**Background**

We are a marine site-investigation contractor and we build our own field equipment. Cable routes and anchor sites need soil strength profiles in water too deep for a drill ship's casing. We need a seabed cone penetration test rig: a machine that is lowered to the seabed, pushes an instrumented cone into the soil, sends up its readings, and is recovered for the next location.

**Goals**

- Push the cone 10 m below the base with 10 kN of thrust, at the standard rate of 20 mm/s.
- Bring the cone back in within 4 minutes.
- Work in 3,000 m of water.
- Stay down at full thrust on level, firm ground by its own weight.
- Read tip load, sleeve friction, pore pressure and tilt. To match our records, the cone has a 60° tip of 200 mm² and a 3,000 mm² sleeve.
- If the supply fails, hold the push rod still and keep the depth count.
- Let the crew change a worn push rod on deck without dismantling the drive.

**Constraints**

- At most 1.8 m square, 2.2 m high and 2,000 kg in air, to suit our launch frame and winch.
- One armoured coaxial umbilical does everything: it lifts the rig, supplies 650 V AC and 2 kW, and carries the data. Its end fitting has an eye 45 mm wide with a 42 mm hole.
- Sea water, silt, and knocks against the ship's side. The rig is rinsed after each job.
- Six rigs a year.
- Our own steel fabrication and machine shop builds it. At this number it makes no moulds or dies, and it handles stock up to 6 m long.

## Design

**1. What the brief means in forces**

- Sea pressure at 3,000 m is 1,025 × 9.81 × 3,000 = 30.2 MPa.
- Thrust on a 200 mm² tip is 10,000 / 200 = 50 MPa, so dense sand is within reach at shallow depth. Further down, friction on the rod takes its share: at 10 m it has 0.5 m² of skin in the soil.
- The soil pushes the rig up with 10 kN.
- A 16 × 3 mm tube has 122 mm² of steel and carries the thrust at 82 MPa. Its free length must stay short: at 10 kN a pin-ended span of about 720 mm buckles.

**2. Ten metres of rod in a 2.2 m machine**

A one-piece straight rod needs a mast over 10 m high. Sections of 1.5 m fit, but seven of them need a subsea handler and a sealed cable joint at each thread. I store one seamless tube as a coil and straighten it on the way out.

The coil's radius is 425 mm. The tube's skin strains by 8 / 425 = 1.9%, so it yields on every trip and is a wear part. At 300 mm the strain is 2.7%. At 600 mm the thrust alone asks 6 kN m, and the cage grows to about 1.4 m across.

The stroke is 1,365° of drum: 0.425 × 23.82 = 10.12 m. The cone parks 102 mm above the base's underside, which leaves 10.02 m in the soil.

**3. Push from the drum, with a cage round the coil**

Pinch wheels at the exit would have to grip a wet, muddy tube with 10 / (2 × 0.15) = 33 kN. I turn the drum instead and push on the rod's tail through a steel key.

A pushed coil swells, so 24 grooved rollers surround it, 2 mm clear while it lies on the drum's rim. Plain bushes (friction 0.08 on a 20 mm axle in a 40 mm roller) would multiply the thrust by e^(0.04 × 23.8) = 2.6. Sealed needle bearings avoid that.

With straightening and cage drag I estimate 6.2 kN m at the drum, still to be tested. The tail then pushes with 6.2 / 0.425 = 14.6 kN. Four turns, each over 15°, load a roller with at most 4 × 14.6 × 0.262 = 15.3 kN. They lie up to 20 mm ahead of its middle, so the front one of its two bearings, 94 mm apart, takes about 11 kN against 33 kN static.

Once a turn the tail's push and the soil's push point the same way, and the cage holds 24.6 kN, or some 27 kN with the straightener's drag. Six spacers with turned spigots take this in shear.

**4. Keep the rod over one hole**

The coil leaves the drum 20 mm further along at each turn. The straightener can't follow, because the rod is already in the soil. A flat spiral would change the exit radius. So the drum moves:

- Two spiders and three bars form a carousel, and the drum slides on the bars.
- Three Tr30 × 6 screws carry 54-tooth pinions, which roll round a fixed 180-tooth wheel: 6 × 180 / 54 = 20 mm a turn.
- Drum and front spider stand 82 mm apart. At the far stop the drum has moved 77.6 mm, so 4.4 mm remain.

At the drive's 8 kN m peak a bar takes 7.6 kN of torque load and 6.3 kN of the tail's direct load. Over 226 mm that bends a 29.9 mm bar to about 300 MPa, so the bars are heat-treated.

**5. The turning axis**

| | Needed | Given |
|---|---|---|
| Torque | 6.2 kN m | 8.2 N m × 1,400 × 0.62 = 7.1 kN m |
| Speed | 2.7°/s down | 6.7°/s (50 mm/s) |
| Holding | 10 × 0.425 = 4.25 kN m | brake 4 N m × 1,400 = 5.6 kN m |

The shaft's 66 mm neck sees 126 MPa of shear at rated torque. It runs in two 30216 taper roller bearings, whose pressure centres lie about 96 mm apart. With the tail 133 mm ahead of the front one, that bearing carries 14.6 × 229 / 96 = 35 kN, of roughly 180 kN static.

**6. Straight again, then into the ground**

Five staggered rollers on eccentric sleeves bend the rod back. The hardest-worked one carries some 20 kN, or 36 MPa on its sea-lubricated bush. From the last roller's axis to the guide tube the rod is free for 102 mm.

The cone's load cell measures on two necks of 44 mm², or 41 mm² across the hole for the gauge wires, which see at most (10,000 + 30.2 × 200) / 41 = 391 MPa. It is thinnest at the O-ring groove in its 9 mm nose: (10,000 + 30.2 × 64) / 30.4 = 393 MPa. Its friction sleeve seals on one diameter at both ends, so depth doesn't read as friction.

**7. Oil where things turn, air where boards live**

Motor, reducer, main bearing and slip ring are filled with oil at sea pressure, so their seals and cases carry almost no difference. A sprung piston of 184 mm moves 30 mm and holds 0.8 litres in reserve.

The control and drive boards stay dry in two 316 canisters, 190 mm across. The wall is 24.5 mm at the lid's bore and sees 134 MPa there. Transformers in a third, oil-filled can bring 650 V down to 60 V.

**8. Staying down**

The rod stands 223 mm off centre towards one side, and 197 mm towards the neighbouring side. The rig's weight in water, times the distance of that weight's centre from the far edge, must exceed 10 × 0.933 = 9.33 kN m. About the edge opposite the neighbouring side the same product must exceed 10 × (0.710 + 0.197) = 9.07 kN m.

By its drawn volumes the rig weighs 1,725 kg, with two ballast slabs of 79 kg each. If all steel, it would have 14.7 kN in water; dry canisters, rubber and acetal take 0.7 kN from that. The 14.0 kN left give 14.0 × 0.710 = 9.9 kN m even if centred, 6% more than the far edge asks. With one slab it would be 13.3 × 0.710 = 9.4 kN m, only 1% more. Canisters, transformers and both slabs stand towards the rod's corner, and draw the centre of weight that way. The weighing must confirm both products before release. A tilt sensor ends a push that begins to lift the rig.

**9. Making it at six a year**

- Base, of 100 × 50 × 5 box tube and S355 plate: sawn, laser-cut, welded, painted. The tubes flood and drain.
- Legs, head, stand, rings and drum, 316: laser-cut, bent or rolled, and mostly welded. The holes of drum and back plate are drilled after welding.
- Rollers, main shaft, bars, key and cone, stainless 420 at 32 HRC: turned or laser-cut, heat-treated, and mostly ground where they fit.
- Guide bushes, liner and can, acetal: turned or laser-cut.
- Wheel and pinions: hobbed.
- Bought: the 10.94 m tube, which is beyond our 6 m stock, so its supplier also reams and taps its ends; frameless motor, reducer, bearings, lead screws, slip ring, connectors, sensors, grating.
- The slip ring's lead and oil hose are tied to a thin stay. The cone's lead reaches the rod through slip ring and hub, with slack for the drum's travel.

**10. Order of assembly and service**

1. Weld and paint the base; add fenders and rod guide.
2. Bolt on the stand, then main bearing, fixed wheel, shaft, reducer and motor.
3. Build the cage round its rollers; add the straightener.
4. Weld and drill the drum, build the carousel round it and draw it onto the shaft.
5. Fit slip ring, canisters, can, leads and hoses; fill and bleed the oil.
6. Bolt on legs, head and rails.
7. Outside the shop, lay the rig on its side and turn the drum to 1,395°. Slide the straight rod in tail first, key it, let the motor wind it on, and screw on the cone. A worn rod is changed in the same way.

**11. Check against the brief**

| Target | Verdict |
|---|---|
| 10 m | Met: 10.02 m |
| 10 kN | To be tested: the drive gives 7.1 kN m, against an estimated 6.2 |
| 20 mm/s | Met: 2.7°/s |
| Back within 4 min | Met: 1,365° at 6.7°/s takes 204 s |
| 3,000 m | To be tested under pressure. The canister's wall sees 134 MPa, against some 205 at which 316 yields; the lid, pierced by six holes, must be worked out first |
| Stay down | To be tested: the finished rig must be weighed for its centre of weight, and in water |
| Cone and readings | Sizes met, 15.96 mm across and a 59.8 mm sleeve; accuracy to be tested. Tilt is read in the control canister, so it is the rig's; if our records need the cone's own, the cone board needs a sensor |
| Supply failure | Met: brake, and an encoder that counts without supply |
| Rod change | To be tested on deck; the layout allows it |
| 1.8 × 1.8 × 2.2 m | Met: 1.60 × 1.60 × 1.96 m |
| 2,000 kg | Met: 1,725 kg by the drawn volumes, which leaves 275 kg |
| 650 V, 2 kW | To be tested: 8.2 N m at 1,560 rpm is 1.34 kW at the shaft, which leaves 0.66 kW for losses |
| Lifting eye | Fits: 50 mm gap, 39 mm sleeve; proof lift to follow |
| Data on the umbilical | To be tested: line coupler and modem |
| Sea water, silt, knocks | To be tested: zinc anodes, sealed bearings, rubber fenders |
| Six a year, own shop | Met: no moulds or dies, and no stock over 6 m in the shop. The supplier of the 10.94 m tube reams and taps its ends, at some extra cost, and we wind it on outside the shop |

Four weak spots stay open. The rod yields on every trip, and only tests will give its life. Changing it takes some 11 m of clear deck, and we must still check whether the ship has that. The hold-down margin is thin, and soft or sloping ground takes from it; if the weighing falls short, the ballast must grow, within the 275 kg left. And 420 pits sooner than 316 in sea water, so it relies on the zinc anodes and the rinse, and the straightener's rollers, which plastic bushes part from the anodes, on the rinse alone. If these pit in sea trials, they need a more resistant steel.

design.py (build123d, millimetres) builds the pieces and their assembly, and ends with product, the parts list, where each made piece names the folder of its shop programs. Its other words: bodies: what moves as one, the first standing still; joins: how the copies of a body hold; joints: a tree, each at 0 in the pose drawn; stops: copies that meet at the end of a range; couples: gears, screws, belts and cables; springs: their two ends; cables: drawn only; order: each copy with the way it comes from, and how far; show: about six seconds of the product at work; digs: goes into the ground; yearly: how many are made in a year; spec: the ratings, loads, sizes and flows of such a product; drives: what moves each axis; tools: tool points with their payload. Part 1 of 6:

FILE: design.py
"""Coiled-rod seabed cone penetration rig: 10 kN to 10 m, in 3000 m of water.

A motor turns a carousel of two spiders and three bars. The grooved drum slides on the bars and is moved one
pitch a turn by three lead screws, whose pinions roll round a fixed wheel. So the rod always leaves the drum
in the plane of the straightener. A cage of grooved rollers, set at the coil's lead angle, keeps the coil from
swelling while it pushes.
"""
import math

from build123d import *


CLEAR = {3: 3.4, 4: 4.5, 5: 5.5, 6: 6.6, 8: 9, 10: 11, 12: 13.5, 16: 17.5, 24: 25}  # ISO 273
PITCH = {3: 0.5, 4: 0.7, 5: 0.8, 6: 1, 8: 1.25, 10: 1.5, 12: 1.75, 16: 2, 24: 3}  # ISO 261
SUNK = 2.24  # ISO 10642 head, in diameters

# Base. "Across" runs along the drum's face to the right, "out" along its axis to the front.
FRAME = 1420
TUBE_W, TUBE_H, TUBE_WALL, TUBE_R = 50, 100, 5, 10
INSIDE = FRAME / 2 - TUBE_W
FLOOD_D, DRAIN_IN = 14, 50  # every tube floods through its side, drains through its floor at both ends and the middle, and is waxed inside through the drains
SKEW = 30
BEAM_OUT = (150, -210)
CROSS_BEAM_AT = -52
PAD_BEAM_AT = (220, 367)
DECK_T, DECK_EDGE, DECK_BACK, DECK_END, LEG_NOTCH = 10, 697, -442, -40, 640
DECK_EARTH = (-60, -671)  # M6, left bare for the ship's earth strap
PLINTH_T, PLINTH_FRONT, PLINTH_REAR, PLINTH_END, PLINTH_NOTCH = 20, 177, -350, 690, (-410, -100)
DECK, PLINTH = TUBE_H + DECK_T, TUBE_H + PLINTH_T
BALLAST, BALLAST_AT = (700, 160, 90), -160  # draws the centre of weight toward the rod, so that the base stays down at full thrust
SECOND_BALLAST_AT = (-305, -10)  # across and out: under the plinth, clear of the rod and of the rear beam's flood hole
GRATE_H, GRATE_T, GRATE_ROD, GRATE_ROD_SUNK, GRATE_PITCH = 25, 5, 6, 2, (41, 100)  # forge-welded bar grating, BS 4592
GRATE_FIRST, GRATE_COUNT, GRATE_TOP, GRATE_BEND, GRATE_BUTT = (612, -610), (11, 8), 99, 8, 3
CHEEK_T, CHEEK_LOW, CHEEK_TOP, CHEEK_KNEE, CHEEK_TOE = 10, 5, 241, 545, (416, 95)
BOLT_X, BOLT_PITCH, FOOT_Z = 600, 60, 166
FENDER_PAD, FENDER_PAD_AT = (50, 80), (-320, 0, 320)
FENDER, LEG_FENDER, FENDER_WALL, FENDER_ACCESS = 80, 68, 19, 30
FENDER_SEAT = 16
FENDER_BOLTS = (-BOLT_X, *FENDER_PAD_AT, BOLT_X)

# Legs and head. A leg is drawn in the plane of its diagonal; its slope is measured from the end of the bend.
LEG_D, LEG_WALL, LEG_KNEE, LEG_R, LEG_BEND, LEG_SLOPE = 60.3, 5.5, 980, 500, 55, 560
TAB_T, TAB_FROM, TAB_TO, FOOT_TAB_H, RAIL_TAB_H = 5, 555, 678, 110, 140
LEG_AT = (FRAME / 2 - TAB_T - LEG_D / 2) * math.sqrt(2)
STRIP_W, STRIP_T, STRIP_FROM, STRIP_TO, STRIP_SLOPE = 74, 10, 250, 955, 280
STRIP_BOLTS, SLOPE_BOLTS = (300, 500, 700, 900), (35, 235)
ROOF_TAB, ROOF_TAB_W, ROOF_HOLES, ROOF_HOLE_AT = (-38, 260), 95, (10, 213), 80
GUSSET_T = 10
FIN_FOOT, FIN_STEP, FIN_OUTER, FIN_INNER, FIN_KNEE, FIN_R = 286, 56, 400, 36, 1608, 110
WING_FROM, WING_KNEE, WING_W, WING_HOLE = 278, 530, 155, (582, 62, 34)
HEAD, HEAD_T, HEAD_Z, HEAD_R = 600, 15, 1770, 25
LEG_PAD = ((403, 0), (244, 159), (176, 159), (17, 0))
HEAD_BOLTS = ((293, 74), (293, -74), (152, 88), (152, -88))
LUG_PAD, LUG_T, LUG_W, LUG_GAP, LUG_R, LUG_TOP = (270, 120), 20, 250, 50, 55, 1963
LUG_FOOT = HEAD_Z + HEAD_T + LUG_T
RAIL_Z, RAIL_D, RAIL_WALL, RAIL_L = (510, 855), 42.4, 3.2, 1070
RAIL_END_T, RAIL_END, RAIL_NOSE = 6, (385, 520, 640), 64

# Stand. The drum's pieces are drawn about its axis: x across, y up, z out.
AXIS_ACROSS, AXIS_Z = 143, 912
BACK_FACE, BACK_T, BACK_OPENING = -90, 15, 700
BACK_OUTLINE = ((240, 556), (571, 220), (571, -330), (510, -390), (510, PLINTH - AXIS_Z))
LIFT_HOLE = (210, 518, 34)
GUSSET_L, GUSSET_H, TALL_GUSSET_H, GUSSET_TOP = 240, 265, 326, 27
FOOT_W, FOOT_BOLTS, FOOT_BOLT_AT, FLANGE_BOLTS = 40, (50, 190), 22, (85, 195)
FRONT_GUSSETS = ((-247, 1), (-3, 1), (289, -1), (645, 1))  # across, and the side of the foot
REAR_GUSSETS = ((-247, 1), (-3, 1), (289, -1), (600, -1))
BRIDGE_T, BRIDGE_Y, BRIDGE_BOLTS = 20, (-250, 140), [(s * 546, y) for s in (-1, 1) for y in (80, -213)]
BRIDGE_SCREWS = [(s * x, y) for s in (-1, 1) for x, y in ((365, 110), (310, -220))]  # from behind, close to the bearing
BRIDGE_DOWELS = [(s * 450, -60) for s in (-1, 1)]
BRIDGE_BACK = BACK_FACE - BACK_T - BRIDGE_T

# Cage
RING_T, REAR_RING_D, REAR_RING_BORE, FRONT_RING_D, CAGE_BORE, FRONT_RING_AT = 10, 1060, 940, 1036, 872, 110
SPACER, SPACER_R = 25, 506
REAR_SPIGOT, FRONT_SPIGOT = (20, 24), (16, 9)  # their holes and lengths: each spacer's turned ends take the coil's side load in shear
SIDE_RING_T, SIDE_RING_AT, LINER_T, LINER_BORE = 15, -34, 15, 956
BAND_R, BAND_T, BAND_SCREWS = 490, 12, 14
BAND_REAR_SCREWS = 42  # they carry the coil's side load from band to side ring by friction
LINER_HOLE = 9
LIMITER = (CLEAR[6], LINER_HOLE - 0.2, LINER_T + 0.5)  # bore, outside and length: each screw clamps a steel sleeve and not the liner, which creeps, and shrinks at depth
BAND_FROM = SIDE_RING_AT + SIDE_RING_T + LIMITER[2]
BAND_WINDOW = (204, 213, 18)  # from and to in degrees, and width
SHOE_BOLTS, SHOE_T, SHOE_END = (185, 195), 25, -270
SIDE_RING_BORE = 878
ROLLER_STEP, ROLLER_D, ROLLER_L, ROLLER_GAP, AXLE_END = 15, 40, 119, 2, 18
ROLLER_GROOVE, ROLLER_GROOVES, ROLLER_CREST_L = (8.1, 1.5), 5, 110  # radius and depth
ROLLER_KINDS = ("Cage roller", "Second cage roller", "Third cage roller")  # they differ in where their grooves lie
CAGE_NEEDLES, NEEDLE_FIT = (25, 32, 24), 0.03  # HK2524 2RS: 33 kN static; 7.5 kN at full thrust, 11 kN beside the exit
CAGE_RACE = (20, 38.5)  # IR 20 x 25 x 38.5
THRUST_WASHER = (20, 36, 1.5)  # one at each end of a roller, which floats 6.6 mm between them and runs about 2 mm clear of the nearer
EXIT_ANGLE, EXIT_ROLLER_L, EXIT_CREST_L, EXIT_GROOVES, EXIT_SLEEVE_D = 192, 98, 95, 3, 22  # a short roller backs the inner turns where the rod leaves
SWITCH_R, SWITCH_L, MAGNET, MAGNET_ANGLE, MAGNET_OUT = 450, 140, (12, 14), 157.5, 13

# End stops: a bar on the drum has two lugs, and the traverse brings each level with its tooth on one turn only.
STOP_ANGLE, STOP_W, STOP_IN, STOP_SPINE, STOP_TIP, STOP_PLAY = 315, 40, 371, 407, 431, 0.7
STOP_LUGS, OVERRUN = ((-86, -76), (-9, 2)), 2.5  # the lugs for the far end and for home, which clear the teeth on the other turns by 7 mm along the axis and 4.5 across; degrees past each end
TOOTH_T, TOOTH_TIP, TOOTH_TIP_T, TOOTH_FOOT = 20, 414, 10, (440, 472, 66)

# Rod and drum
ROD_D, ROD_WALL, COIL_R, COIL_PITCH = 16, 3, 425, 20
ROD_TEMPER = "cold-drawn and not annealed, Rp0.2 500 to 600 MPa, elongation 20% or more"  # the coil sees 260 MPa between rollers, a socket's face 365
EXIT_OUT, STROKE_TURN, LOAD_TURN = 95, 1365, 1395  # at the loading turn the tail block's eyes stand plumb, 5 mm inside the line of the straightener
TAIL_R, TAIL_BEND, TAIL_L = 200, 12, 55  # the rod's tail stays straight; the first winding bends it over the block's nose
WRAP, COIL_ARC, COIL_FACETS = LOAD_TURN - TAIL_BEND, 60, 16
LAND_LENGTHS, LAND_H = 3, 12
LAND_TURN = WRAP / LAND_LENGTHS
TAIL_ANGLE, TAIL_OUT = (180 - WRAP) % 360, EXIT_OUT - COIL_PITCH * WRAP / 360
TRAVERSE = COIL_PITCH * STROKE_TURN / 360
RIM_R, RIM_T, RIM_FROM, RIM_TO, LAND_T = COIL_R - ROD_D / 2, 8, 5, 107, 2.5
CREST_R = COIL_R + ROD_D / 2
ROLLER_R = CREST_R + ROLLER_GAP + ROLLER_D / 2
LEAD_ANGLE = math.degrees(math.atan(COIL_PITCH / (2 * math.pi * CREST_R)))
FRONT_WEB_BORE, FRONT_WEB_T, REAR_WEB_T, REAR_WEB_AT = 648, 15, 12, 80
FLANGE_D, FLANGE_BORE, YELLOW_D, YELLOW_BORE, DRUM_BOLT_R, DRUM_BOLT_FIRST = 922, 644, 934, 800, 424, -22
YELLOW_AT = RIM_TO + FRONT_WEB_T
GUARD_T, GUARD_W, GUARD_TURN, GUARD_LAP = 2.5, 39, 119, 3  # three guards line the drum's bore and keep mud off the lead nuts; degrees long, and past the screw
GUARD_TAB_T, GUARD_TAB_W, GUARD_TAB_TURN, GUARD_FIRST = 3, 40, 13, 56.5  # a tab covers each joint, beside a drive bar
TAIL_T, TAIL_IN, TAIL_EYE, FRONT_EYE_L, REAR_EYE_L = 20, 385, ROD_D + 0.5, 22, 15
TAIL_NOTCH, TAIL_SCREW, TAIL_EAR = (-8, TAIL_BEND), 4, 6.5  # degrees: the block's flanks in the rim, and its screws and ears beyond them
KEY_PLATE, KEY_T, KEY_FROM, KEY_PRONG, KEY_GRIP = 15, 14.6, 398, 6, 6
PLUG_FLANGE, PLUG_NECK, PLUG_HEAD = (16, 4), (10.3, KEY_T + 0.4), (16, 16)  # across and long
WINDOW_W, CABLE_WINDOW = ROD_D - 1, (-22, -16)

# Carousel
POSE = 97
SPIDER_D, SPIDER_T, WINDOW_D, SPIDER_HUB_D, SPOKE_W, WINDOW_R = 822, 12, 596, 200, 104, 32
REAR_SPIDER_AT, FRONT_SPIDER_AT = -14, 224
HUB_FROM = REAR_SPIDER_AT + SPIDER_T
MODULE, WHEEL_TEETH, PINION_TEETH, GEAR_W, GEAR_AT, BACKLASH = 3, 180, 54, 20, -50, 0.25
SHAFT_R = MODULE * (WHEEL_TEETH + PINION_TEETH) / 2
WHEEL_WINDOW = (250, 450, 50)
PINION_HUB, PINION_HOLES, PINION_KEY_L, PINION_LEAD_IN = (40, 12), (50, 6, 30), 28, 2
SCREW_D, SCREW_LEAD, JOURNAL_D, PINION_BORE = 30, 6, 20, 16  # Tr30 x 6, left-handed
SCREW_BUSH = (JOURNAL_D, 23, 11.5, 30, 1.5)  # ISO 3547: bore, outside, length, flange, flange thickness
NUT_D, NUT_L, NUT_FLANGE, NUT_FLANGE_T, NUT_BOLT_R = 42, 35, 70, 10, 27
NUT_FLOAT = 1.5  # the nuts float on shoulder screws, so the bars alone carry the torque
BAR_D, GUIDE_D, GUIDE_FLANGE, GUIDE_L = 30, 40, 50, 70  # the bushes' seats are drilled through both webs at once, in the welded drum
CAP_D, CAP_T, CAP_BOLT_R = 88, 8, 33
HUB_D, HUB_WALL, HUB_FLANGE_D, HUB_FLANGE_T, HUB_BOLT_R, HUB_SCREW_R = 120, 10, 234, 15, 102, 73
DOWEL_D, DOWEL_L, SPIDER_DOWEL_L, DOWEL_PROUD = 12, 28, 24, 12  # coiled spring pins in drilled holes: they give to holes 0.1 out of line, and bear 18 of their 45 kN at the drive's peak
ACCESS_D, DRIVE_PIN_D, DRIVE_PIN_IN = 17, 12, 7
NOSE_D, NOSE_FLANGE_D, NOSE_TO, NOSE_BORE, PILOT_D = 118, 170, 258, 40, 60
SLIP_FLANGE_D, SLIP_FLANGE_T, SLIP_BOLT_R, SLIP_D, SLIP_L = 102, 12, 44, 70, 78
SOCKET_SPOT, FITTING_SPOT = (23, 2.5), (18, 1.5)  # across and deep: flat seats for the O-rings of a socket and a hose fitting on a round case
STAY_D, STAY_OUT, STAY_LUG, STAY_FOOT = 12, 290, (22, 80, 5), (76, 30, 5)
TRUNK, TRUNK_L, TRUNK_AT, TRUNK_TURN, TRUNK_TAB, TRUNK_TABS_AT = (35, 18, 2), 465, (105, -448), 55, (84, 26, 3), (-200, 212)

# Main bearing and drive
MAIN_BORE, MAIN_OD, MAIN_T, MAIN_B, MAIN_CUP = 80, 140, 28.25, 26, 22  # ISO 355, 30216
MAIN_BACKS, MAIN_SEAT, MAIN_JOURNAL = (-66, -106), MAIN_OD - 0.03, MAIN_BORE + 0.03  # ground to N7 and m6
HOUSING_SPIGOT, HOUSING_D, HOUSING_FLANGE_D, HOUSING_FLANGE_T, HOUSING_BOLT_R, WHEEL_BOLT_R = 160, 196, 248, 20, 111, 89
COVER_D, COVER_T, SEAL_D, SEAL_OD, SEAL_W, COVER_LIP = 228, 10, 100, 120, 12, 4.5
COVER_ROOM = 1  # the cover clamps the wheel, even one cut from plate on its thin limit
SHAFT_FLANGE_D, SHAFT_FLANGE_T = 176, 16
SPLINE_MODULE, SPLINE_TEETH, SPLINE_PLAY, SPLINE = 2.5, 28, 0.05, (-240, -180)  # stub involute spline JIS D 2001, 75 x 28 x 2.5, fitted on its flanks: 70 MPa at the rated torque
SPLINE_ANGLE, SPLINE_SHIFT, SPLINE_D, SPLINE_BORE, SPLINE_NECK = 20, 0.8, 74.5, 70, 66
REDUCER_FLANGE_D, REDUCER_FLANGE_T, REDUCER_BOLT_R = 316, 18, 143
REDUCER_RATIO, REDUCER_D, WORM_OUT, WORM_UP, WORM_HALF = 1400, 250, -430, 110, 150
MOTOR_D, MOTOR_FLANGE_D, MOTOR_FLANGE_T, MOTOR_PILOT, MOTOR_BOLT_R = 135, 170, 14, 110, 76
STATOR_D, STATOR_L, STATOR_BORE, STATOR_AT, ROTOR_BORE, WINDING = 115, 50, 87, 34, 72, 6.5
MOTOR_BEARING, MOTOR_BEARING_AT = (20, 47, 14), (10, 110)  # ISO 15, 6204
CASE_END, SHIELD_COLLAR, BRAKE_AT, MOTOR_END, MOTOR_END_T = 132, 6, 160, 278, 15
CASE_SCREWS_AT = (124, 146)
BRAKE_D, BRAKE_L, BRAKE_BOLT_R, BRAKE_BORE, ENCODER_PLATE_T, ENCODER_BORE = 87, 36.3, 36, 14, 4, 12
ENCODER_AT = BRAKE_AT + BRAKE_L + ENCODER_PLATE_T
READER_SCREWS, WIRE_WAY_R, BRAKE_LEAD, BRAKE_LEAD_HOLE = ((33.4, -14), (33.4, 14)), 49, (0, -27), 6
MOTOR_PORT_AT, MOTOR_PORT_ANGLES, SPOT_D, SPOT_DEPTH, MOTOR_OIL_PORT = 242, (-20, 20), 25, 1.5, (0, -30)
OUTPUT_D, OUTPUT_L, PILOT_L, PILOT_RING, PORT_WALL_FROM, PORT_WALL, MOTOR_EARTH = 19, 50, 11, -6, 226, 18, (-50, 0)
MOUTH, MOUTH_CONE = 1.25, 2.4  # a bore is this much wider where screws cross it, so that its O-ring passes their holes untouched
BLEED, MOTOR_BLEEDS, HOUSING_BLEED = (8, 1, 8), (29, 100, 200), -75  # DIN 906, M8 x 1: one at the top of each room that holds oil

# Straightener and cone
GROOVE_R, STRAIGHTENER_D, STRAIGHTENER_W, STRAIGHTENER_FIRST, STRAIGHTENER_STEP = 40, 92, 25, -330, 55
STRAIGHTENER_BUSH = (22, 25)  # the sea lubricates it: 36 MPa of 100 while the rod yields
SLEEVE_D, STRAIGHTENER_SEAT = STRAIGHTENER_BUSH[0] - 0.1, STRAIGHTENER_BUSH[1] - 0.08
SLEEVE_L, SLEEVE_COLLAR, SLEEVE_HEX, ECCENTRIC = 40, 14, 35, 1.5
SIDE_T, SIDE_AT, SIDE_X, SIDE_Y = 12, 56, (-495, -355), (-300, -580)
POST_D, POSTS = 30, ((-473, -385), (-473, -495), (-377, -440))
GUIDE_TUBE_D, GUIDE_TUBE, GUIDE_TUBE_FLANGE, GUIDE_BOLT_R, WIPER = 36, (90, 260), 58, 23.5, (24, 7)
SHROUD = (26, 190)  # across and up to: the cone parks here, above the deck's underside, with its sleeve clear of the scraper
CONE_D, CONE_Z, TIP_L, FILTER_L, FRICTION_L = 15.96, 102, 16, 3, 59.8  # 200 mm2 tip, 3000 mm2 sleeve
CELL_FROM = TIP_L + FILTER_L
CELL_STEP, CELL_TO, CONE_HOUSING_L, COUPLING_L = 52, 83, 124, 16
SLEEVE_BORE, SLEEVE_LAND, CELL_NOSE, NOSE_END = 13.5, 12, 9, 36  # the sleeve seals on one bore at both ends, so its wetted ends are equal, as ISO 22476-1 asks
COUPLING_AT = CELL_TO + CONE_HOUSING_L
ROD_FROM, ROD_TO = CONE_Z + COUPLING_AT + COUPLING_L, AXIS_Z - 20
ROD_L = round(TAIL_L + math.radians(TAIL_BEND) * TAIL_R + math.radians(WRAP) * COIL_R + AXIS_Z - ROD_FROM)  # from the tail plug to the cone's coupling
ROD_SOCKET, SOCKET_LEAD_IN = ((13, 7), (12, 17), (11, 19)), 0.4  # across and deep: the seal's bore, M12 x 1, its drill
STUD_PILOT, STUD_RING, STUD_THREAD, STUD_L, STUD_BORE = (12.97, 6), 3, 7.5, 15, 5
STUD_RELIEF = STUD_THREAD - 0.2  # where the threading tool runs out
PORE_SENSOR, PORE_RING, PORE_WAY = (4, 12), 7, 2.5
PORE_AT = CELL_FROM + 8.5
JACK, JACK_PIN, JACK_GRIP = (10.6, 17), (3.5, 14), 2
PIN_COLLAR, CUSHION_L = (9, 1), 4.5  # the cushion is squeezed by 0.5 mm, and holds the plug's collar on the jack with 25 N
CONE_BOARD, CONE_TONGUE = (10.7, 74, 0.8), (4.8, 6)

# Canisters. A cradle is drawn about its canister's axis, with its front to -y.
CRADLES_AT = (((-228, -570, DECK), 0), ((-555, -285, DECK), -90))
LID_TURNS = (0, 45)
CRADLE_T, CRADLE_FOOT_T, CRADLE_FOOT_W, CRADLE_IN, CRADLE_FRONT, CRADLE_BACK = 10, 15, 316, 110, -106, 130
CRADLE_FRONT_W, CRADLE_FRONT_H, CRADLE_SCALLOP = 250, 452, 52
CRADLE_KNEES, CRADLE_EYE, CRADLE_EYE_R = (520, 545), 650, 35
CRADLE_BOLTS = [(s * 140, y) for s in (-1, 1) for y in (-73, 78)]
U_BOLT_Z, SADDLE_T, TIE_STRIP, TIE_STRIP_Z, TIE_SCREW = (103, 346), 20, (196, 26, 3), 430, 62
SIDE_STRIP, SIDE_STRIP_AT, SIDE_STRIP_SCREW = (340, 26, 3), (-82, 235), 130
BARREL_D, BARREL_WALL, BARREL_L, END_T, COLLAR_L, COLLAR_BORE = 190, 25, 344, 40, 190, 141  # 115 MPa in the wall at 300 bar
LID_SEAT = (11, 6.5)
WELD_LAND, WELD_BEVEL = 4, 35  # both girth seams are welded through, and ground flush
RELIEF, RELIEF_AT = (10, 1, 12), (31, 30)
LID_D, LID_T, LID_SPIGOT, LID_BOLT_R, PORT_D, PORT_PITCH = 196, 16, 30, 86, 16, 1.5
SOCKET_L, LONG_SOCKET_L, TERMINAL_T, TERMINAL_L, EARTH_AT = 19, 32, 0.8, 14, (-34, -52)
LID_AT = CRADLE_FOOT_T + END_T + BARREL_L + COLLAR_L
PORTS = ((4, -42), (-38, -33), (38, -6), (-44, 14), (2, 22))
PORT_ORDERS = ((0, 1, 2, 3, 4), (0, 4, 2, 3, 1))  # on each lid, the first and the last two take large plugs
CHASSIS, CHASSIS_T, CHASSIS_AT, CHASSIS_NECK, CHASSIS_TAB, CHASSIS_SCREWS = (100, 490), 4, 38, 20, (50, 61), ((-15, 53), (15, 53))
BOARD, BOARD_DROP, STANDOFF_L = (100, 200, 1.6), 200, 10
BOARD_HOLES = [(x, y) for x in (-44, 44) for y in (-94, 0, 94)]
DRIVE_TAIL = 180  # the drive board is so much longer, for its reservoir and the precharge
DRIVE_HOLES = BOARD_HOLES + [(x, y - down) for down in (DRIVE_TAIL / 2, DRIVE_TAIL) for x, y in BOARD_HOLES if y < 0]
CONTROL_PLUGS, MODEM_PLUG = ((-6, 90), (-30, 90), (28, 90), (-22, 68), (14, 68)), (-36, 68)  # one for each port
ENCODER_PLUG, DEPTH_PLUG, DRIVE_LINK_PLUG, BRAKE_PLUG = (-26, 90), (-4, 90), (14, 90), (32, 90)
BUS_VOLTS, PEAK_AMPS, BUS_TERMINALS, PHASE_TERMINALS = 85, 23, ((-43, -205), (43, -205)), ((-27, -80), (0, -80), (27, -80))
LOW_ROW, HIGH_ROW, FET, FET_FROM, FET_HOLE, FET_LEGS = -33, -63, (15.9, 20.8, 5.3), 5, 19.8, (-5.45, 0, 5.45)  # TO-247 on its insulating pad
FETS = [(x, y) for x, _ in PHASE_TERMINALS for y in (HIGH_ROW, LOW_ROW)]
HEAT_T, HEAT_AT, HEAT_SCREW, GAP_PAD = 20, (-69, -228), 40, 2  # behind the rectifier and the transistors
LARGE_PLUG, SMALL_PLUG = (40, 58, 24, 125), (26, 42, 16, 92)  # sleeve across and high, plug across and high
SOCKET_NOSE = (14, 10, 19)  # the thread that the sleeve locks on: across, from and to

# Black can: transformers in oil above, the oil's compensator below. Heights are from the bracket's top.
CAN_AT, BRACKET_D, BRACKET_BOLTS = (-517, -535, 395), 262, [(s * 45, z) for s in (-1, 1) for z in (-45, -105)]
BRACKET_BACK = (140, 130)
CAN_D, CAN_BORE, CAN_FLANGE_D, CAN_BOLT_R, CAN_SCREWS, CAN_FLANGE_T, CAN_THROAT = 218, 200, 240, 115, 16, 13, 184
CUP_D, CUP_BOTTOM, CUP_FLOOR, FLOOR_AT, COLLAR_AT = 205, -90, -38, 88, 326
CAN_TOP = COLLAR_AT + 2 * CAN_FLANGE_T
CAN_LID_UNDER = CAN_TOP - LONG_SOCKET_L
EARTH_PLATE_D, EARTH_PLATE_T, CAN_EARTH = 180, 6, (-50, -8)
CAN_DRAIN = (191.25, 45)  # the drain cock's angle, and the depth of its way
FUSE, FUSE_AT, COUPLER, COUPLER_AT, LUG_REACH = (56, 20, 22), (22, -33), (40, 30, 20), (22, 15), 5
UNIT_SCREWS = [(at[0] + s * (size[0] / 2 + LUG_REACH), at[1]) for size, at in ((FUSE, FUSE_AT), (COUPLER, COUPLER_AT)) for s in (-1, 1)]
CAN_RADIAL_AT = (FLOOR_AT - 14, COLLAR_AT - 12)
CAN_PORTS, CAN_OIL_PORT, CAN_BLEED = ((-29, -65), (-28, 68)), (-72, 28), (34, 62)
PISTON_AT, PISTON_T, PISTON_TRAVEL, STUB_D, STUB_END = 14, 14, [-4, 30], 45, -232  # 0.8 litres in hand; 8 litres of oil shrink by 0.35 at depth
PISTON_BOSS, PISTON_STOP = PISTON_AT - 24, PISTON_AT + PISTON_TRAVEL[0]
SPRING_D, SPRING_WIRE, SPRING_FREE = 90, 7, 112  # 0.14 to 0.29 bar on the piston
TOROID, OIL_WAY_R = (170, 60, 78), 80
ALTIMETER_AT, ANODES_AT, ANODE_BOLT, ANODE_STRAP = (-370, -295), [(x, y) for x in (-12, 300) for y in (-570, -680)], 105, 6

UP, DOWN = (Align.CENTER, Align.CENTER, Align.MIN), (Align.CENTER, Align.CENTER, Align.MAX)
FLIP, UPRIGHT = Rot(180, 0, 0), Rot(90, 0, 0)


def sin(a):
    return math.sin(math.radians(a))


def cos(a):
    return math.cos(math.radians(a))


def tan(a):
    return math.tan(math.radians(a))


def polar(r, a):
    return r * cos(a), r * sin(a)


def circle_of(r, count, first=0):
    return [polar(r, first + 360 * k / count) for k in range(count)]


def on(points, z):
    return [Pos(x, y, z) for x, y in points]


def under(points, z):
    return [Pos(x, y, z) * FLIP for x, y in points]


def radial(r, z, count, first=0):
    """Places round a barrel, with their z pointing away from its axis."""
    return [Rot(0, 0, first + 360 * k / count) * Pos(r, 0, z) * Rot(0, 90, 0) for k in range(count)]


def plan(across=None, out=None, x=None, y=None):
    """The point of the deck where two lines cross, each given in the drum's or the base's directions."""
    rows = ((across, cos(SKEW), sin(SKEW)), (out, sin(SKEW), -cos(SKEW)), (x, 1, 0), (y, 0, 1))
    (p, a, b), (q, c, d) = [row for row in rows if row[0] is not None]
    return (p * d - b * q) / (a * d - b * c), (a * q - p * c) / (a * d - b * c)


def slope(along, up=0):
    """A point beside a leg's sloping part, in the plane of the leg."""
    x, z = LEG_AT - LEG_R * (1 - cos(LEG_BEND)), LEG_KNEE + LEG_R * sin(LEG_BEND)
    return x - along * sin(LEG_BEND) + up * cos(LEG_BEND), z + along * cos(LEG_BEND) + up * sin(LEG_BEND)


def outline(*corners):
    """A flat shape through (x, y) or (x, y, corner radius)."""
    with BuildSketch() as shape:
        Polygon(*[c[:2] for c in corners], align=None)
        for c in corners:
            if len(c) > 2:
                fillet(shape.vertices().sort_by_distance((*c[:2], 0))[0], c[2])
    return shape.sketch


def section(*corners):
    """Half the section of a turned piece through (r, z) or (r, z, chamfer)."""
    points = []
    for before, c, after in zip(corners[-1:] + corners[:-1], corners, corners[1:] + corners[:1]):
        here = Vector(*c[:2])
        points += [here + (Vector(*other[:2]) - here).normalized() * c[2] for other in (before, after)] if len(c) > 2 else [here]
    with BuildSketch(Plane.XZ) as half:
        Polygon(*[(p.X, p.Y) for p in points], align=None)
    return half.sketch


def groove(r, z, width, depth):
    """Corners of an O-ring groove, going up the outside of a section."""
    return (r, z - width / 2), (r - depth, z - width / 2), (r - depth, z + width / 2), (r, z + width / 2)


def drill(places, d, depth):
    with Locations(*places):
        Cylinder(d / 2, depth, align=DOWN, mode=Mode.SUBTRACT)


def drill_blind(places, d, depth):
    drill(places, d, depth)
    point = d / 2 / tan(59)
    with Locations(*[p * Pos(0, 0, -depth) for p in places]):
        Cone(0, d / 2, point, align=DOWN, mode=Mode.SUBTRACT)


def tap_blind(places, d, depth):
    drill_blind(places, round(d - PITCH[d] + 0.01, 1), depth + 3 * PITCH[d])
    drill(places, d, depth)


def countersink(places, d, wide):
    with Locations(*places):
        Cone(d / 2, wide / 2, (wide - d) / 2, align=DOWN, mode=Mode.SUBTRACT)


def ream(places, d, depth):
    drill(places, d, depth)
    countersink(places, d, d + 1)


def spot_face(seat, d, depth):
    drill([seat * Pos(0, 0, depth)], d, depth)


def pin_holes(places, depth):
    """Drilled holes for spring pins, with a lead-in."""
    drill(places, DOWEL_D, depth)
    countersink(places, DOWEL_D, DOWEL_D + 1)


def teeth(module, count, backlash, angle=20, shift=0, high=1):
    """An involute wheel with a tooth on +x; shift and the addendum `high` are in modules."""
    r, thick = module * count / 2, module * (math.pi / 2 + 2 * shift * tan(angle)) - backlash
    involute = lambda a: math.degrees(math.tan(a) - a)
    half = lambda q: math.degrees(thick / 2 / r) + involute(math.radians(angle)) - involute(math.acos(min(1, r * cos(angle) / q)))
    radii, edges = [r + (shift + up) * module for up in (-1.25, -0.6, 0.2 * high, high)], []
    for k in range(count):
        mid = 360 * k / count
        edges += [polar(q, mid - half(q)) for q in radii] + [polar(q, mid + half(q)) for q in radii[::-1]]
    with BuildSketch() as wheel:
        Polygon(*edges, align=None)
    return wheel.sketch


def windows(inner, outer, spoke, count, radius):
    """The openings between spokes, the first of which lies on +x."""
    with BuildSketch() as openings:
        Circle(outer / 2)
        Circle(inner / 2, mode=Mode.SUBTRACT)
        with PolarLocations(0, count):
            Rectangle(outer, spoke, align=(Align.MIN, Align.CENTER), mode=Mode.SUBTRACT)
        fillet([v for v in openings.vertices() if abs(min(abs(v.X * sin(a) - v.Y * cos(a)) for a in range(0, 360, 360 // count)) - spoke / 2) < 0.01], radius)
    return openings.sketch


# Where the groups stand
SIDES = [Rot(0, 0, 90 * k) for k in range(4)]  # front, right, rear, left
LEGS = [Rot(0, 0, 90 * k - 45) for k in range(4)]
SLOPE = Location(Plane((slope(0)[0], 0, slope(0)[1]), x_dir=(-sin(LEG_BEND), 0, cos(LEG_BEND)), z_dir=(cos(LEG_BEND), 0, sin(LEG_BEND))))
STAND = Rot(0, 0, SKEW)
DRUM = STAND * Pos(AXIS_ACROSS, 0, AXIS_Z) * UPRIGHT
CAROUSEL = DRUM * Rot(0, 0, POSE)
TAIL_MID = TAIL_ANGLE - TAIL_BEND
TAIL = DRUM * Rot(0, 0, TAIL_MID) * Pos(0, 0, TAIL_OUT)
WORM_AXIS = Pos(-WORM_HALF, WORM_UP, WORM_OUT) * Rot(0, -90, 0)
MOTOR = DRUM * WORM_AXIS
ROD_AT = plan(AXIS_ACROSS - COIL_R, EXIT_OUT)
CONE = Pos(*ROD_AT, CONE_Z)
CRADLES = [Pos(*at) * Rot(0, 0, turn) for at, turn in CRADLES_AT]
CAN = Pos(*CAN_AT)
CAN_TO_CRADLE = CRADLES_AT[1][0][1] - CRADLE_IN - CRADLE_T - CAN_AT[1]
TRUNK_PLACE = Pos(*TRUNK_AT, DECK) * Rot(0, 0, TRUNK_TURN)
TRUNK_TABS = [TRUNK_PLACE * Pos(x, 0, 0) * Rot(0, 0, 90) for x in TRUNK_TABS_AT]
TRUNK_SCREWS = [tab * Pos(s * (TRUNK_TAB[0] / 2 - 12), 0, TRUNK_TAB[2]) for tab in TRUNK_TABS for s in (-1, 1)]
STAY_PLACE = STAND * Pos(AXIS_ACROSS, -STAY_OUT, DECK)
STAY_SCREWS = [(s * (STAY_FOOT[0] / 2 - 12), 0) for s in (-1, 1)]
FEET = [STAND * Pos(across + side * (GUSSET_T + FOOT_W) / 2, -out, PLINTH) * Rot(0, 0, -90 * way) * (Pos(0, 0, GUSSET_T) * FLIP if side * way < 0 else Pos())
        for gussets, out, way in ((FRONT_GUSSETS, BACK_FACE, 1), (REAR_GUSSETS, BACK_FACE - BACK_T, -1)) for across, side in gussets]
FOOT_HOLES = [(x, FOOT_BOLT_AT - FOOT_W / 2) for x in FOOT_BOLTS]
FOOT_SCREWS = [tuple((foot * Pos(*hole)).position)[:2] for foot in FEET for hole in FOOT_HOLES]
FLANGE_ACROSS = FRONT_GUSSETS[2][0] - (GUSSET_T + FOOT_W) / 2 - AXIS_ACROSS
FLANGE_SCREWS = [(FLANGE_ACROSS, PLINTH + GUSSET_T + z - AXIS_Z) for z in FLANGE_BOLTS]
GUIDE_SCREWS = [(ROD_AT[0] + x, ROD_AT[1] + y) for x, y in circle_of(GUIDE_BOLT_R, 3, SKEW + 180)]
ALTIMETER_SCREWS = [(plan(*ALTIMETER_AT)[0] + x, plan(*ALTIMETER_AT)[1] + y) for x, y in circle_of(36, 3)]
ANODE_SCREWS = [(x + s * ANODE_BOLT, y) for x, y in ANODES_AT for s in (-1, 1)]
SPACERS, CAGE_MID = circle_of(SPACER_R, 6), (SIDE_RING_AT + SIDE_RING_T + FRONT_RING_AT) / 2
ROLLER_ANGLES = [a for a in range(0, 360, ROLLER_STEP) if a != 180 + ROLLER_STEP]  # the exit roller takes that place, and the rod leaves in front of it
AXLES = [Rot(0, 0, a) * Pos(ROLLER_R, 0, CAGE_MID) * Rot(LEAD_ANGLE, 0, 0) for a in (*ROLLER_ANGLES, EXIT_ANGLE)]
AXLE_REAR, AXLE_FRONT = ([tuple((p * Pos(0, 0, z - CAGE_MID)).position)[:2] for p in AXLES] for z in (SIDE_RING_AT + SIDE_RING_T / 2, FRONT_RING_AT + RING_T / 2))
TEETH_AT = (STOP_ANGLE - ROLLER_STEP / 2, STOP_ANGLE + LOAD_TURN + ROLLER_STEP / 2)
BAND_FRONT, BAND_REAR = (circle_of(BAND_R - BAND_T / 2, count, first) for count, first in ((BAND_SCREWS, 0), (BAND_REAR_SCREWS, 180 / BAND_REAR_SCREWS)))
SHOE_SCREWS = [polar(SPACER_R, a) for a in SHOE_BOLTS]
SWITCHES = [polar(SWITCH_R, MAGNET_ANGLE + turn) for turn in (0, STROKE_TURN)]
SCREWS, BARS, DRUM_BOLTS = circle_of(SHAFT_R, 3), circle_of(SHAFT_R, 3, 60), circle_of(DRUM_BOLT_R, 8, DRUM_BOLT_FIRST)
SCREW_PLACES = [Rot(0, 0, 120 * k) * Pos(SHAFT_R, 0) for k in range(3)]
CAP_SCREWS, NUT_SCREWS = ([tuple((p * Pos(*q)).position)[:2] for p in SCREW_PLACES for q in circle_of(r, 4, first)] for r, first in ((CAP_BOLT_R, 0), (NUT_BOLT_R, 45)))
HUB_BOLTS, HUB_SCREWS, NOSE_SCREWS = circle_of(HUB_BOLT_R, 12), circle_of(HUB_SCREW_R, 12, 15), circle_of(HUB_SCREW_R, 12)
DOWELS, DRIVE_PINS, SPIDER_DOWELS, HOUSING_DOWELS = circle_of(HUB_SCREW_R, 6), HUB_SCREWS[::2], circle_of(HUB_BOLT_R, 3, 15), circle_of(HOUSING_BOLT_R, 2)
SLIP_SCREWS, HOUSING_SCREWS, WHEEL_SCREWS = circle_of(SLIP_BOLT_R, 4, 60), circle_of(HOUSING_BOLT_R, 12, 15), circle_of(WHEEL_BOLT_R, 6)
STRAIGHTENER = [(-COIL_R + (GROOVE_R + ROD_D / 2) * (1 if k % 2 else -1), STRAIGHTENER_FIRST - k * STRAIGHTENER_STEP) for k in range(5)]
SLEEVE_BOLTS = [(x, y - ECCENTRIC) for x, y in STRAIGHTENER]
REDUCER_SCREWS = circle_of(REDUCER_BOLT_R, 12, 15)
MOTOR_SCREWS, BRAKE_SCREWS = circle_of(MOTOR_BOLT_R, 4, 45), circle_of(BRAKE_BOLT_R, 3, 60)
MOTOR_PORTS = [radial(MOTOR_D / 2, MOTOR_PORT_AT, 1, a)[0] for a in MOTOR_PORT_ANGLES]
WIRE_WAYS = circle_of(WIRE_WAY_R, 3)
LID_SCREWS, CAN_BOLTS, CAN_FEET = circle_of(LID_BOLT_R, 8, 22.5), circle_of(CAN_BOLT_R, CAN_SCREWS), circle_of(CAN_BOLT_R, 4, 270 - 12)
JACKING_HOLES = circle_of(LID_BOLT_R, 2, 45)  # two screws here lift a lid out of its seals


# ---- Base: welded, then painted

def frame_tube(length, start, end, holes):
    with BuildPart() as tube:
        with BuildSketch(Plane.YZ):
            RectangleRounded(TUBE_W, TUBE_H, TUBE_R)
            RectangleRounded(TUBE_W - 2 * TUBE_WALL, TUBE_H - 2 * TUBE_WALL, TUBE_R - TUBE_WALL, mode=Mode.SUBTRACT)
        extrude(amount=length, both=True)
        mitres = outline(*[(x + y * tan(a), y) for x, a, y in ((-length / 2, start, -TUBE_W), (length / 2, end, -TUBE_W), (length / 2, end, TUBE_W), (-length / 2, start, TUBE_W))])
        extrude(mitres, TUBE_H, both=True, mode=Mode.INTERSECT)
        drill([UPRIGHT * Pos(x, 0, TUBE_W / 2) for x in holes], FLOOD_D, TUBE_W / 2)
        drill(under([(k * (length / 2 - DRAIN_IN), 0) for k in (-1, 0, 1)], -TUBE_H / 2), FLOOD_D, TUBE_H / 2)
    return tube.part


TUBES = {  # length on the centre line, and the mitres
    "frame_side": (FRAME - TUBE_W, 45, -45),
    "plinth_beam": (2 * INSIDE / cos(SKEW), SKEW, SKEW),
    "cross_beam": ((INSIDE + CROSS_BEAM_AT * sin(SKEW)) / cos(SKEW) - BEAM_OUT[0] - TUBE_W / 2, 0, SKEW),
    "pad_beam": (PAD_BEAM_AT[0] - CROSS_BEAM_AT - TUBE_W / 2, 0, -45),
    "pad_side": (PAD_BEAM_AT[1] - BEAM_OUT[0] - TUBE_W / 2, 0, 45),
}


def make_frame_side():
    return frame_tube(*TUBES["frame_side"], FENDER_BOLTS + (-160, 160))


def make_plinth_beam():
    return frame_tube(*TUBES["plinth_beam"], (-600, 600))


def make_cross_beam():
    return frame_tube(*TUBES["cross_beam"], (150,))


def make_pad_beam():
    return frame_tube(*TUBES["pad_beam"], (0,))


def make_pad_side():
    return frame_tube(*TUBES["pad_side"], (-20,))


def cradle_screws(k):
    return [tuple((CRADLES[k] * Pos(*p)).position)[:2] for p in CRADLE_BOLTS]


def make_deck_plate():
    seam, x, y = PLINTH_FRONT + 1, PLINTH_NOTCH[0] - 1, PLINTH_NOTCH[1] - 1
    with BuildPart() as deck:
        extrude(outline((-LEG_NOTCH, -DECK_EDGE), plan(DECK_END, y=-DECK_EDGE), (*plan(DECK_END, y=DECK_BACK), 10), plan(out=seam, y=DECK_BACK),
                        plan(out=seam, x=x), (x, y, 10), (-DECK_EDGE, y), (-DECK_EDGE, -LEG_NOTCH), (-LEG_NOTCH, -LEG_NOTCH, 10)), DECK_T)
        drill(on(cradle_screws(0) + cradle_screws(1), DECK_T), 8, DECK_T)
        drill(on([tuple(p.position)[:2] for p in TRUNK_SCREWS[:2]] + [DECK_EARTH], DECK_T), 6, DECK_T)
    return deck.part


def make_plinth():
    with BuildPart() as plinth:
        extrude(outline((*plan(PLINTH_END, PLINTH_FRONT), 5), (*plan(PLINTH_END, PLINTH_REAR), 10), plan(out=PLINTH_REAR, x=-DECK_EDGE),
                        (-DECK_EDGE, PLINTH_NOTCH[1]), (*PLINTH_NOTCH, 10), plan(out=PLINTH_FRONT, x=PLINTH_NOTCH[0])), PLINTH_T)
        drill(on(FOOT_SCREWS, PLINTH_T), 12, PLINTH_T)
        drill(on([ROD_AT], PLINTH_T), GUIDE_TUBE_D + 0.6, PLINTH_T)
        drill(on([plan(*ALTIMETER_AT)], PLINTH_T), 52, PLINTH_T)
        drill(on(GUIDE_SCREWS + ALTIMETER_SCREWS, PLINTH_T), 5, PLINTH_T)
    return plinth.part


def make_stay_pad():
    left, right, front = CROSS_BEAM_AT - 18, PAD_BEAM_AT[0] + 18, PAD_BEAM_AT[1] + 18
    with BuildPart() as pad:
        extrude(outline(plan(left, PLINTH_FRONT + 1), plan(right, PLINTH_FRONT + 1), (*plan(right, front), 5), (*plan(left, front), 5)), DECK_T)
        screws = TRUNK_SCREWS[2:] + [STAY_PLACE * Pos(*p) for p in STAY_SCREWS]
        drill(on([tuple(p.position)[:2] for p in screws], DECK_T), 6, DECK_T)
    return pad.part


def make_ballast():
    with BuildPart() as bar:
        Box(*BALLAST, align=(Align.CENTER, Align.MIN, Align.MAX))
    return bar.part


def grating_corners(inset):
    """Clockwise round the opening between the tubes, from the corner of the stay pad."""
    left, right, rear, step = (at + TUBE_W / 2 + inset for at in (CROSS_BEAM_AT, PAD_BEAM_AT[0], BEAM_OUT[0], PAD_BEAM_AT[1]))
    return [plan(right, step), plan(right, rear), plan(out=rear, x=INSIDE - inset), (INSIDE - inset, inset - INSIDE), plan(left, y=inset - INSIDE), plan(left, step)]


PAD_CORNER = [at + TUBE_W / 2 for at in PAD_BEAM_AT]
EDGE_BAND_LINE = [plan(PAD_CORNER[0] + GRATE_T / 2, PAD_CORNER[1] + GRATE_T), *grating_corners(GRATE_T / 2)[1:], plan(PAD_CORNER[0] - GRATE_BUTT, PAD_CORNER[1] + GRATE_T / 2)]


def make_edge_band():
    with BuildLine() as line:
        FilletPolyline(*EDGE_BAND_LINE, radius=GRATE_BEND)
    with BuildPart() as band:  # one flat bar bent round the grating; its ends meet at the stay pad's corner
        with BuildSketch(Plane((*EDGE_BAND_LINE[0], 0), x_dir=(*polar(1, SKEW), 0), z_dir=(*polar(1, SKEW + 90), 0))):
            Rectangle(GRATE_T, GRATE_H)
        sweep(path=line.wire())
    return band.part

def make_grating():
    (x, y), (bars, rods), (pad, *corners) = GRATE_FIRST, GRATE_COUNT, grating_corners(GRATE_T)
    with BuildPart() as panel:  # a stock panel, cut to the opening
        with Locations(*[(x - k * GRATE_PITCH[0], 0) for k in range(bars)]):
            Box(GRATE_T, FRAME, GRATE_H)
        with Locations(*[(0, y + k * GRATE_PITCH[1], GRATE_H / 2 - GRATE_ROD_SUNK) for k in range(rods)]):
            Cylinder(GRATE_ROD / 2, FRAME, rotation=(0, 90, 0))
        extrude(outline(pad, *[(*c, GRATE_BEND - GRATE_T / 2) for c in corners]), GRATE_H, both=True, mode=Mode.INTERSECT)
        add(max(panel.solids(), key=lambda solid: solid.volume), mode=Mode.REPLACE)  # stubs that no rod holds fall away
    return panel.part


def cheek(end):
    with BuildPart() as plate:
        extrude(outline((CHEEK_TOE[0], CHEEK_LOW), (end, CHEEK_LOW), (end, CHEEK_TOP), (CHEEK_KNEE, CHEEK_TOP, 15), CHEEK_TOE), CHEEK_T)
        drill(on([(BOLT_X, FOOT_Z + s * BOLT_PITCH / 2) for s in (-1, 1)], CHEEK_T), CLEAR[16], CHEEK_T)
        drill(on([(BOLT_X, TUBE_H / 2)], CHEEK_T), 10, CHEEK_T)
    return plate.part


def make_long_cheek():
    return cheek(FRAME / 2 + CHEEK_T)


def make_short_cheek():
    return cheek(FRAME / 2)


def make_fender_pad():
    with BuildPart() as pad:
        with BuildSketch():
            RectangleRounded(*FENDER_PAD, 2)
            Circle(10 / 2, mode=Mode.SUBTRACT)
        extrude(amount=CHEEK_T)
    return pad.part


def fender_section(size):
    """A hollow D with its back on x = 0."""
    with BuildSketch() as d:
        Rectangle(size / 2, size, align=(Align.MIN, Align.CENTER))
        with Locations((size / 2, 0)):
            Circle(size / 2)
            Circle(size / 2 - FENDER_WALL, mode=Mode.SUBTRACT)
    return d.sketch


def fender_holes(places, floor, bolt):
    drill([p * Pos(0, 0, FENDER) for p in places], FENDER_ACCESS, FENDER - floor)
    drill([p * Pos(0, 0, FENDER) for p in places], CLEAR[bolt], FENDER)


def make_base_fender():
    with BuildPart() as fender:
        extrude(Plane(origin=(0, 0, 0), x_dir=(0, 0, 1), z_dir=(1, 0, 0)) * fender_section(FENDER), FRAME / 2, both=True)
        fender_holes([Pos(x, 0) for x in FENDER_BOLTS], FENDER / 2, 10)
    return fender.part


# ---- Legs, head and rails

STRIP_OFF = LEG_D / 2 + STRIP_T
LEG_FENDER_SEATS = [Pos(LEG_AT + STRIP_OFF, 0, z) * Rot(0, 90, 0) for z in STRIP_BOLTS] + [SLOPE * Pos(s, 0, STRIP_OFF) for s in SLOPE_BOLTS]


def leg_line(off, low, along):
    with BuildLine(Plane.XZ) as line:
        Line((LEG_AT + off, low), (LEG_AT + off, LEG_KNEE))
        CenterArc((LEG_AT - LEG_R, LEG_KNEE), LEG_R + off, 0, LEG_BEND)
        Line(slope(0, off), slope(along, off))
    return line.wire()


def make_leg():
    with BuildPart() as leg:
        with BuildSketch(Plane((LEG_AT, 0, TUBE_H))):
            Circle(LEG_D / 2)
            Circle(LEG_D / 2 - LEG_WALL, mode=Mode.SUBTRACT)
        sweep(path=leg_line(0, TUBE_H, LEG_SLOPE))
    return leg.part


def strip(start, end, bolts):
    with BuildPart() as plate:
        with BuildSketch():
            with Locations(((start + end) / 2, 0)):
                RectangleRounded(end - start, STRIP_W, 3)
        extrude(amount=STRIP_T)
        drill(on([(x, 0) for x in bolts], STRIP_T), 8, STRIP_T)
    return plate.part


def make_leg_strip():
    return strip(STRIP_FROM, STRIP_TO, STRIP_BOLTS)


def make_slope_strip():
    return strip(0, STRIP_SLOPE, SLOPE_BOLTS)


def tab(high):
    with BuildPart() as plate:
        extrude(outline((TAB_FROM, -high / 2, 8), (TAB_TO, -high / 2), (TAB_TO, high / 2), (TAB_FROM, high / 2, 8)), TAB_T)
        drill(on([(BOLT_X, s * BOLT_PITCH / 2) for s in (-1, 1)], TAB_T), CLEAR[16], TAB_T)
    return plate.part


def make_foot_tab():
    return tab(FOOT_TAB_H)


def make_rail_tab():
    return tab(RAIL_TAB_H)


def make_roof_tab():
    with BuildPart() as plate:
        extrude(outline((ROOF_TAB[0], LEG_D / 2 + 1.5), (0, LEG_D / 2), (ROOF_TAB[1], LEG_D / 2), (ROOF_TAB[1], ROOF_TAB_W, 22), (ROOF_TAB[0], ROOF_TAB_W, 22)), TAB_T)
        drill(on([(x, ROOF_HOLE_AT) for x in ROOF_HOLES], TAB_T), CLEAR[8], TAB_T)
    return plate.part


def make_head_fin():
    top, r = HEAD_Z - GUSSET_T, LEG_D / 2
    with BuildPart() as fin:
        extrude(outline((FIN_INNER, top), (FIN_INNER, FIN_KNEE, FIN_R), slope(FIN_FOOT, -FIN_STEP), slope(FIN_FOOT, -r), slope(LEG_SLOPE + 5, -r),
                        slope(LEG_SLOPE + 5, r), slope(FIN_FOOT, r), slope(FIN_FOOT, FIN_STEP), (FIN_OUTER, top)), GUSSET_T)
    return fin.part


def make_head_wing():
    end = (HEAD_Z - GUSSET_T - slope(0, GUSSET_T / 2)[1]) / cos(LEG_BEND)
    with BuildPart() as wing:
        extrude(outline((WING_FROM, LEG_D / 2), (LEG_SLOPE + 10, LEG_D / 2), (LEG_SLOPE + 10, GUSSET_T / 2), (end, GUSSET_T / 2), (end, WING_W), (WING_KNEE, WING_W, 60), (WING_FROM, LEG_D / 2 + 12)), GUSSET_T)
        drill(on([WING_HOLE[:2]], GUSSET_T), WING_HOLE[2], GUSSET_T)
    return wing.part


def make_leg_pad():
    nose, wide, waist, tail = LEG_PAD
    with BuildPart() as pad:
        extrude(outline((*nose, 5), (*wide, 10), (*waist, 10), (*tail, 5), (waist[0], -waist[1], 10), (wide[0], -wide[1], 10)), GUSSET_T)
        drill(on(HEAD_BOLTS, GUSSET_T), CLEAR[12], GUSSET_T)
    return pad.part


def make_head_plate():
    with BuildPart() as plate:
        with BuildSketch():
            RectangleRounded(HEAD, HEAD, HEAD_R)
        extrude(amount=HEAD_T)
        drill([leg * p for leg in LEGS for p in on(HEAD_BOLTS, HEAD_T)], CLEAR[12], HEAD_T)
    return plate.part


def make_lug_pad():
    with BuildPart() as pad:
        with BuildSketch():
            RectangleRounded(*LUG_PAD, 10)
        extrude(amount=LUG_T)
    return pad.part


def eared(half, foot, knee, eye, r):
    """A plate's outline that rises from two knees to a round top about (0, eye)."""
    with BuildSketch() as shape:
        corners = [(half[0], foot), (half[1], foot), (half[1], knee[1])]
        for x, y, side in ((half[1], knee[1], 1), (half[0], knee[0], -1)):
            to_knee = math.degrees(math.atan2(y - eye, x))
            corners.append(tuple(Vector(0, eye) + Vector(*polar(r, to_knee + side * math.degrees(math.acos(r / math.hypot(x, y - eye))))))[:2])
        with BuildLine():
            Polyline(corners[4], (half[0], knee[0]), *corners[:4])
            ThreePointArc(corners[3], (0, eye + r), corners[4])
        make_face()
    return shape.sketch


LUG_EYE = LUG_TOP - LUG_R - LUG_FOOT


def make_lug_cheek():
    with BuildPart() as lug:
        extrude(eared((-LUG_W / 2, LUG_W / 2), 0, (22, 22), LUG_EYE, LUG_R), LUG_T)
        drill(on([(0, LUG_EYE)], LUG_T), CLEAR[24], LUG_T)
    return lug.part


def make_lug_sleeve():
    with BuildPart() as sleeve:
        revolve(section((12.5, 0, 0.5), (19.5, 0, 1), (19.5, LUG_GAP - 0.5, 1), (12.5, LUG_GAP - 0.5, 0.5)), Axis.Z)
    return sleeve.part


def pipe(d, wall, length):
    with BuildPart() as tube:
        with BuildSketch():
            Circle(d / 2)
            Circle(d / 2 - wall, mode=Mode.SUBTRACT)
        extrude(amount=length)
    return tube.part


def make_rail():
    return pipe(RAIL_D, RAIL_WALL, RAIL_L)


def make_rail_end():
    nose, knee, end = RAIL_END
    half = ((nose, RAIL_D / 2), (nose, RAIL_NOSE / 2), (knee, RAIL_TAB_H / 2, 20), (end, RAIL_TAB_H / 2, 8))
    with BuildPart() as plate:
        extrude(outline((RAIL_L / 2, RAIL_D / 2), *half, *[(c[0], -c[1], *c[2:]) for c in half[::-1]], (RAIL_L / 2, -RAIL_D / 2)), RAIL_END_T)
        drill(on([(BOLT_X, s * BOLT_PITCH / 2) for s in (-1, 1)], RAIL_END_T), CLEAR[16], RAIL_END_T)
    return plate.part


# ---- Stand and cage

def make_back_plate():
    corners = [(*c, 25) for c in BACK_OUTLINE[:-1]] + [BACK_OUTLINE[-1]]
    with BuildPart() as plate:
        extrude(outline(*corners, *[(-c[0], *c[1:]) for c in corners[::-1]]), BACK_T)
        drill(on([(0, 0)], BACK_T), BACK_OPENING, BACK_T)
        drill(on([(s * LIFT_HOLE[0], LIFT_HOLE[1]) for s in (-1, 1)], BACK_T), LIFT_HOLE[2], BACK_T)
        drill(on(BRIDGE_BOLTS, BACK_T), CLEAR[16], BACK_T)
        drill(on(BRIDGE_SCREWS, BACK_T), 16, BACK_T)
        pin_holes(under(BRIDGE_DOWELS, 0), BACK_T)
        ream(on(SPACERS, BACK_T), REAR_SPIGOT[0], BACK_T)
        drill(on(POSTS, BACK_T), CLEAR[12], BACK_T)
        drill(on(SWITCHES, BACK_T), 20, BACK_T)
        drill(on(FLANGE_SCREWS, BACK_T), 12, BACK_T)
        tap_blind(under(ANODE_SCREWS, 0), 6, 8)
    return plate.part


def gusset(high):
    with BuildPart() as plate:
        extrude(outline((0, 0), (GUSSET_L, 0), (GUSSET_L, 14), (GUSSET_TOP, high, 8), (0, high)), GUSSET_T)
    return plate.part


def make_gusset():
    return gusset(GUSSET_H)


def make_tall_gusset():
    return gusset(TALL_GUSSET_H)
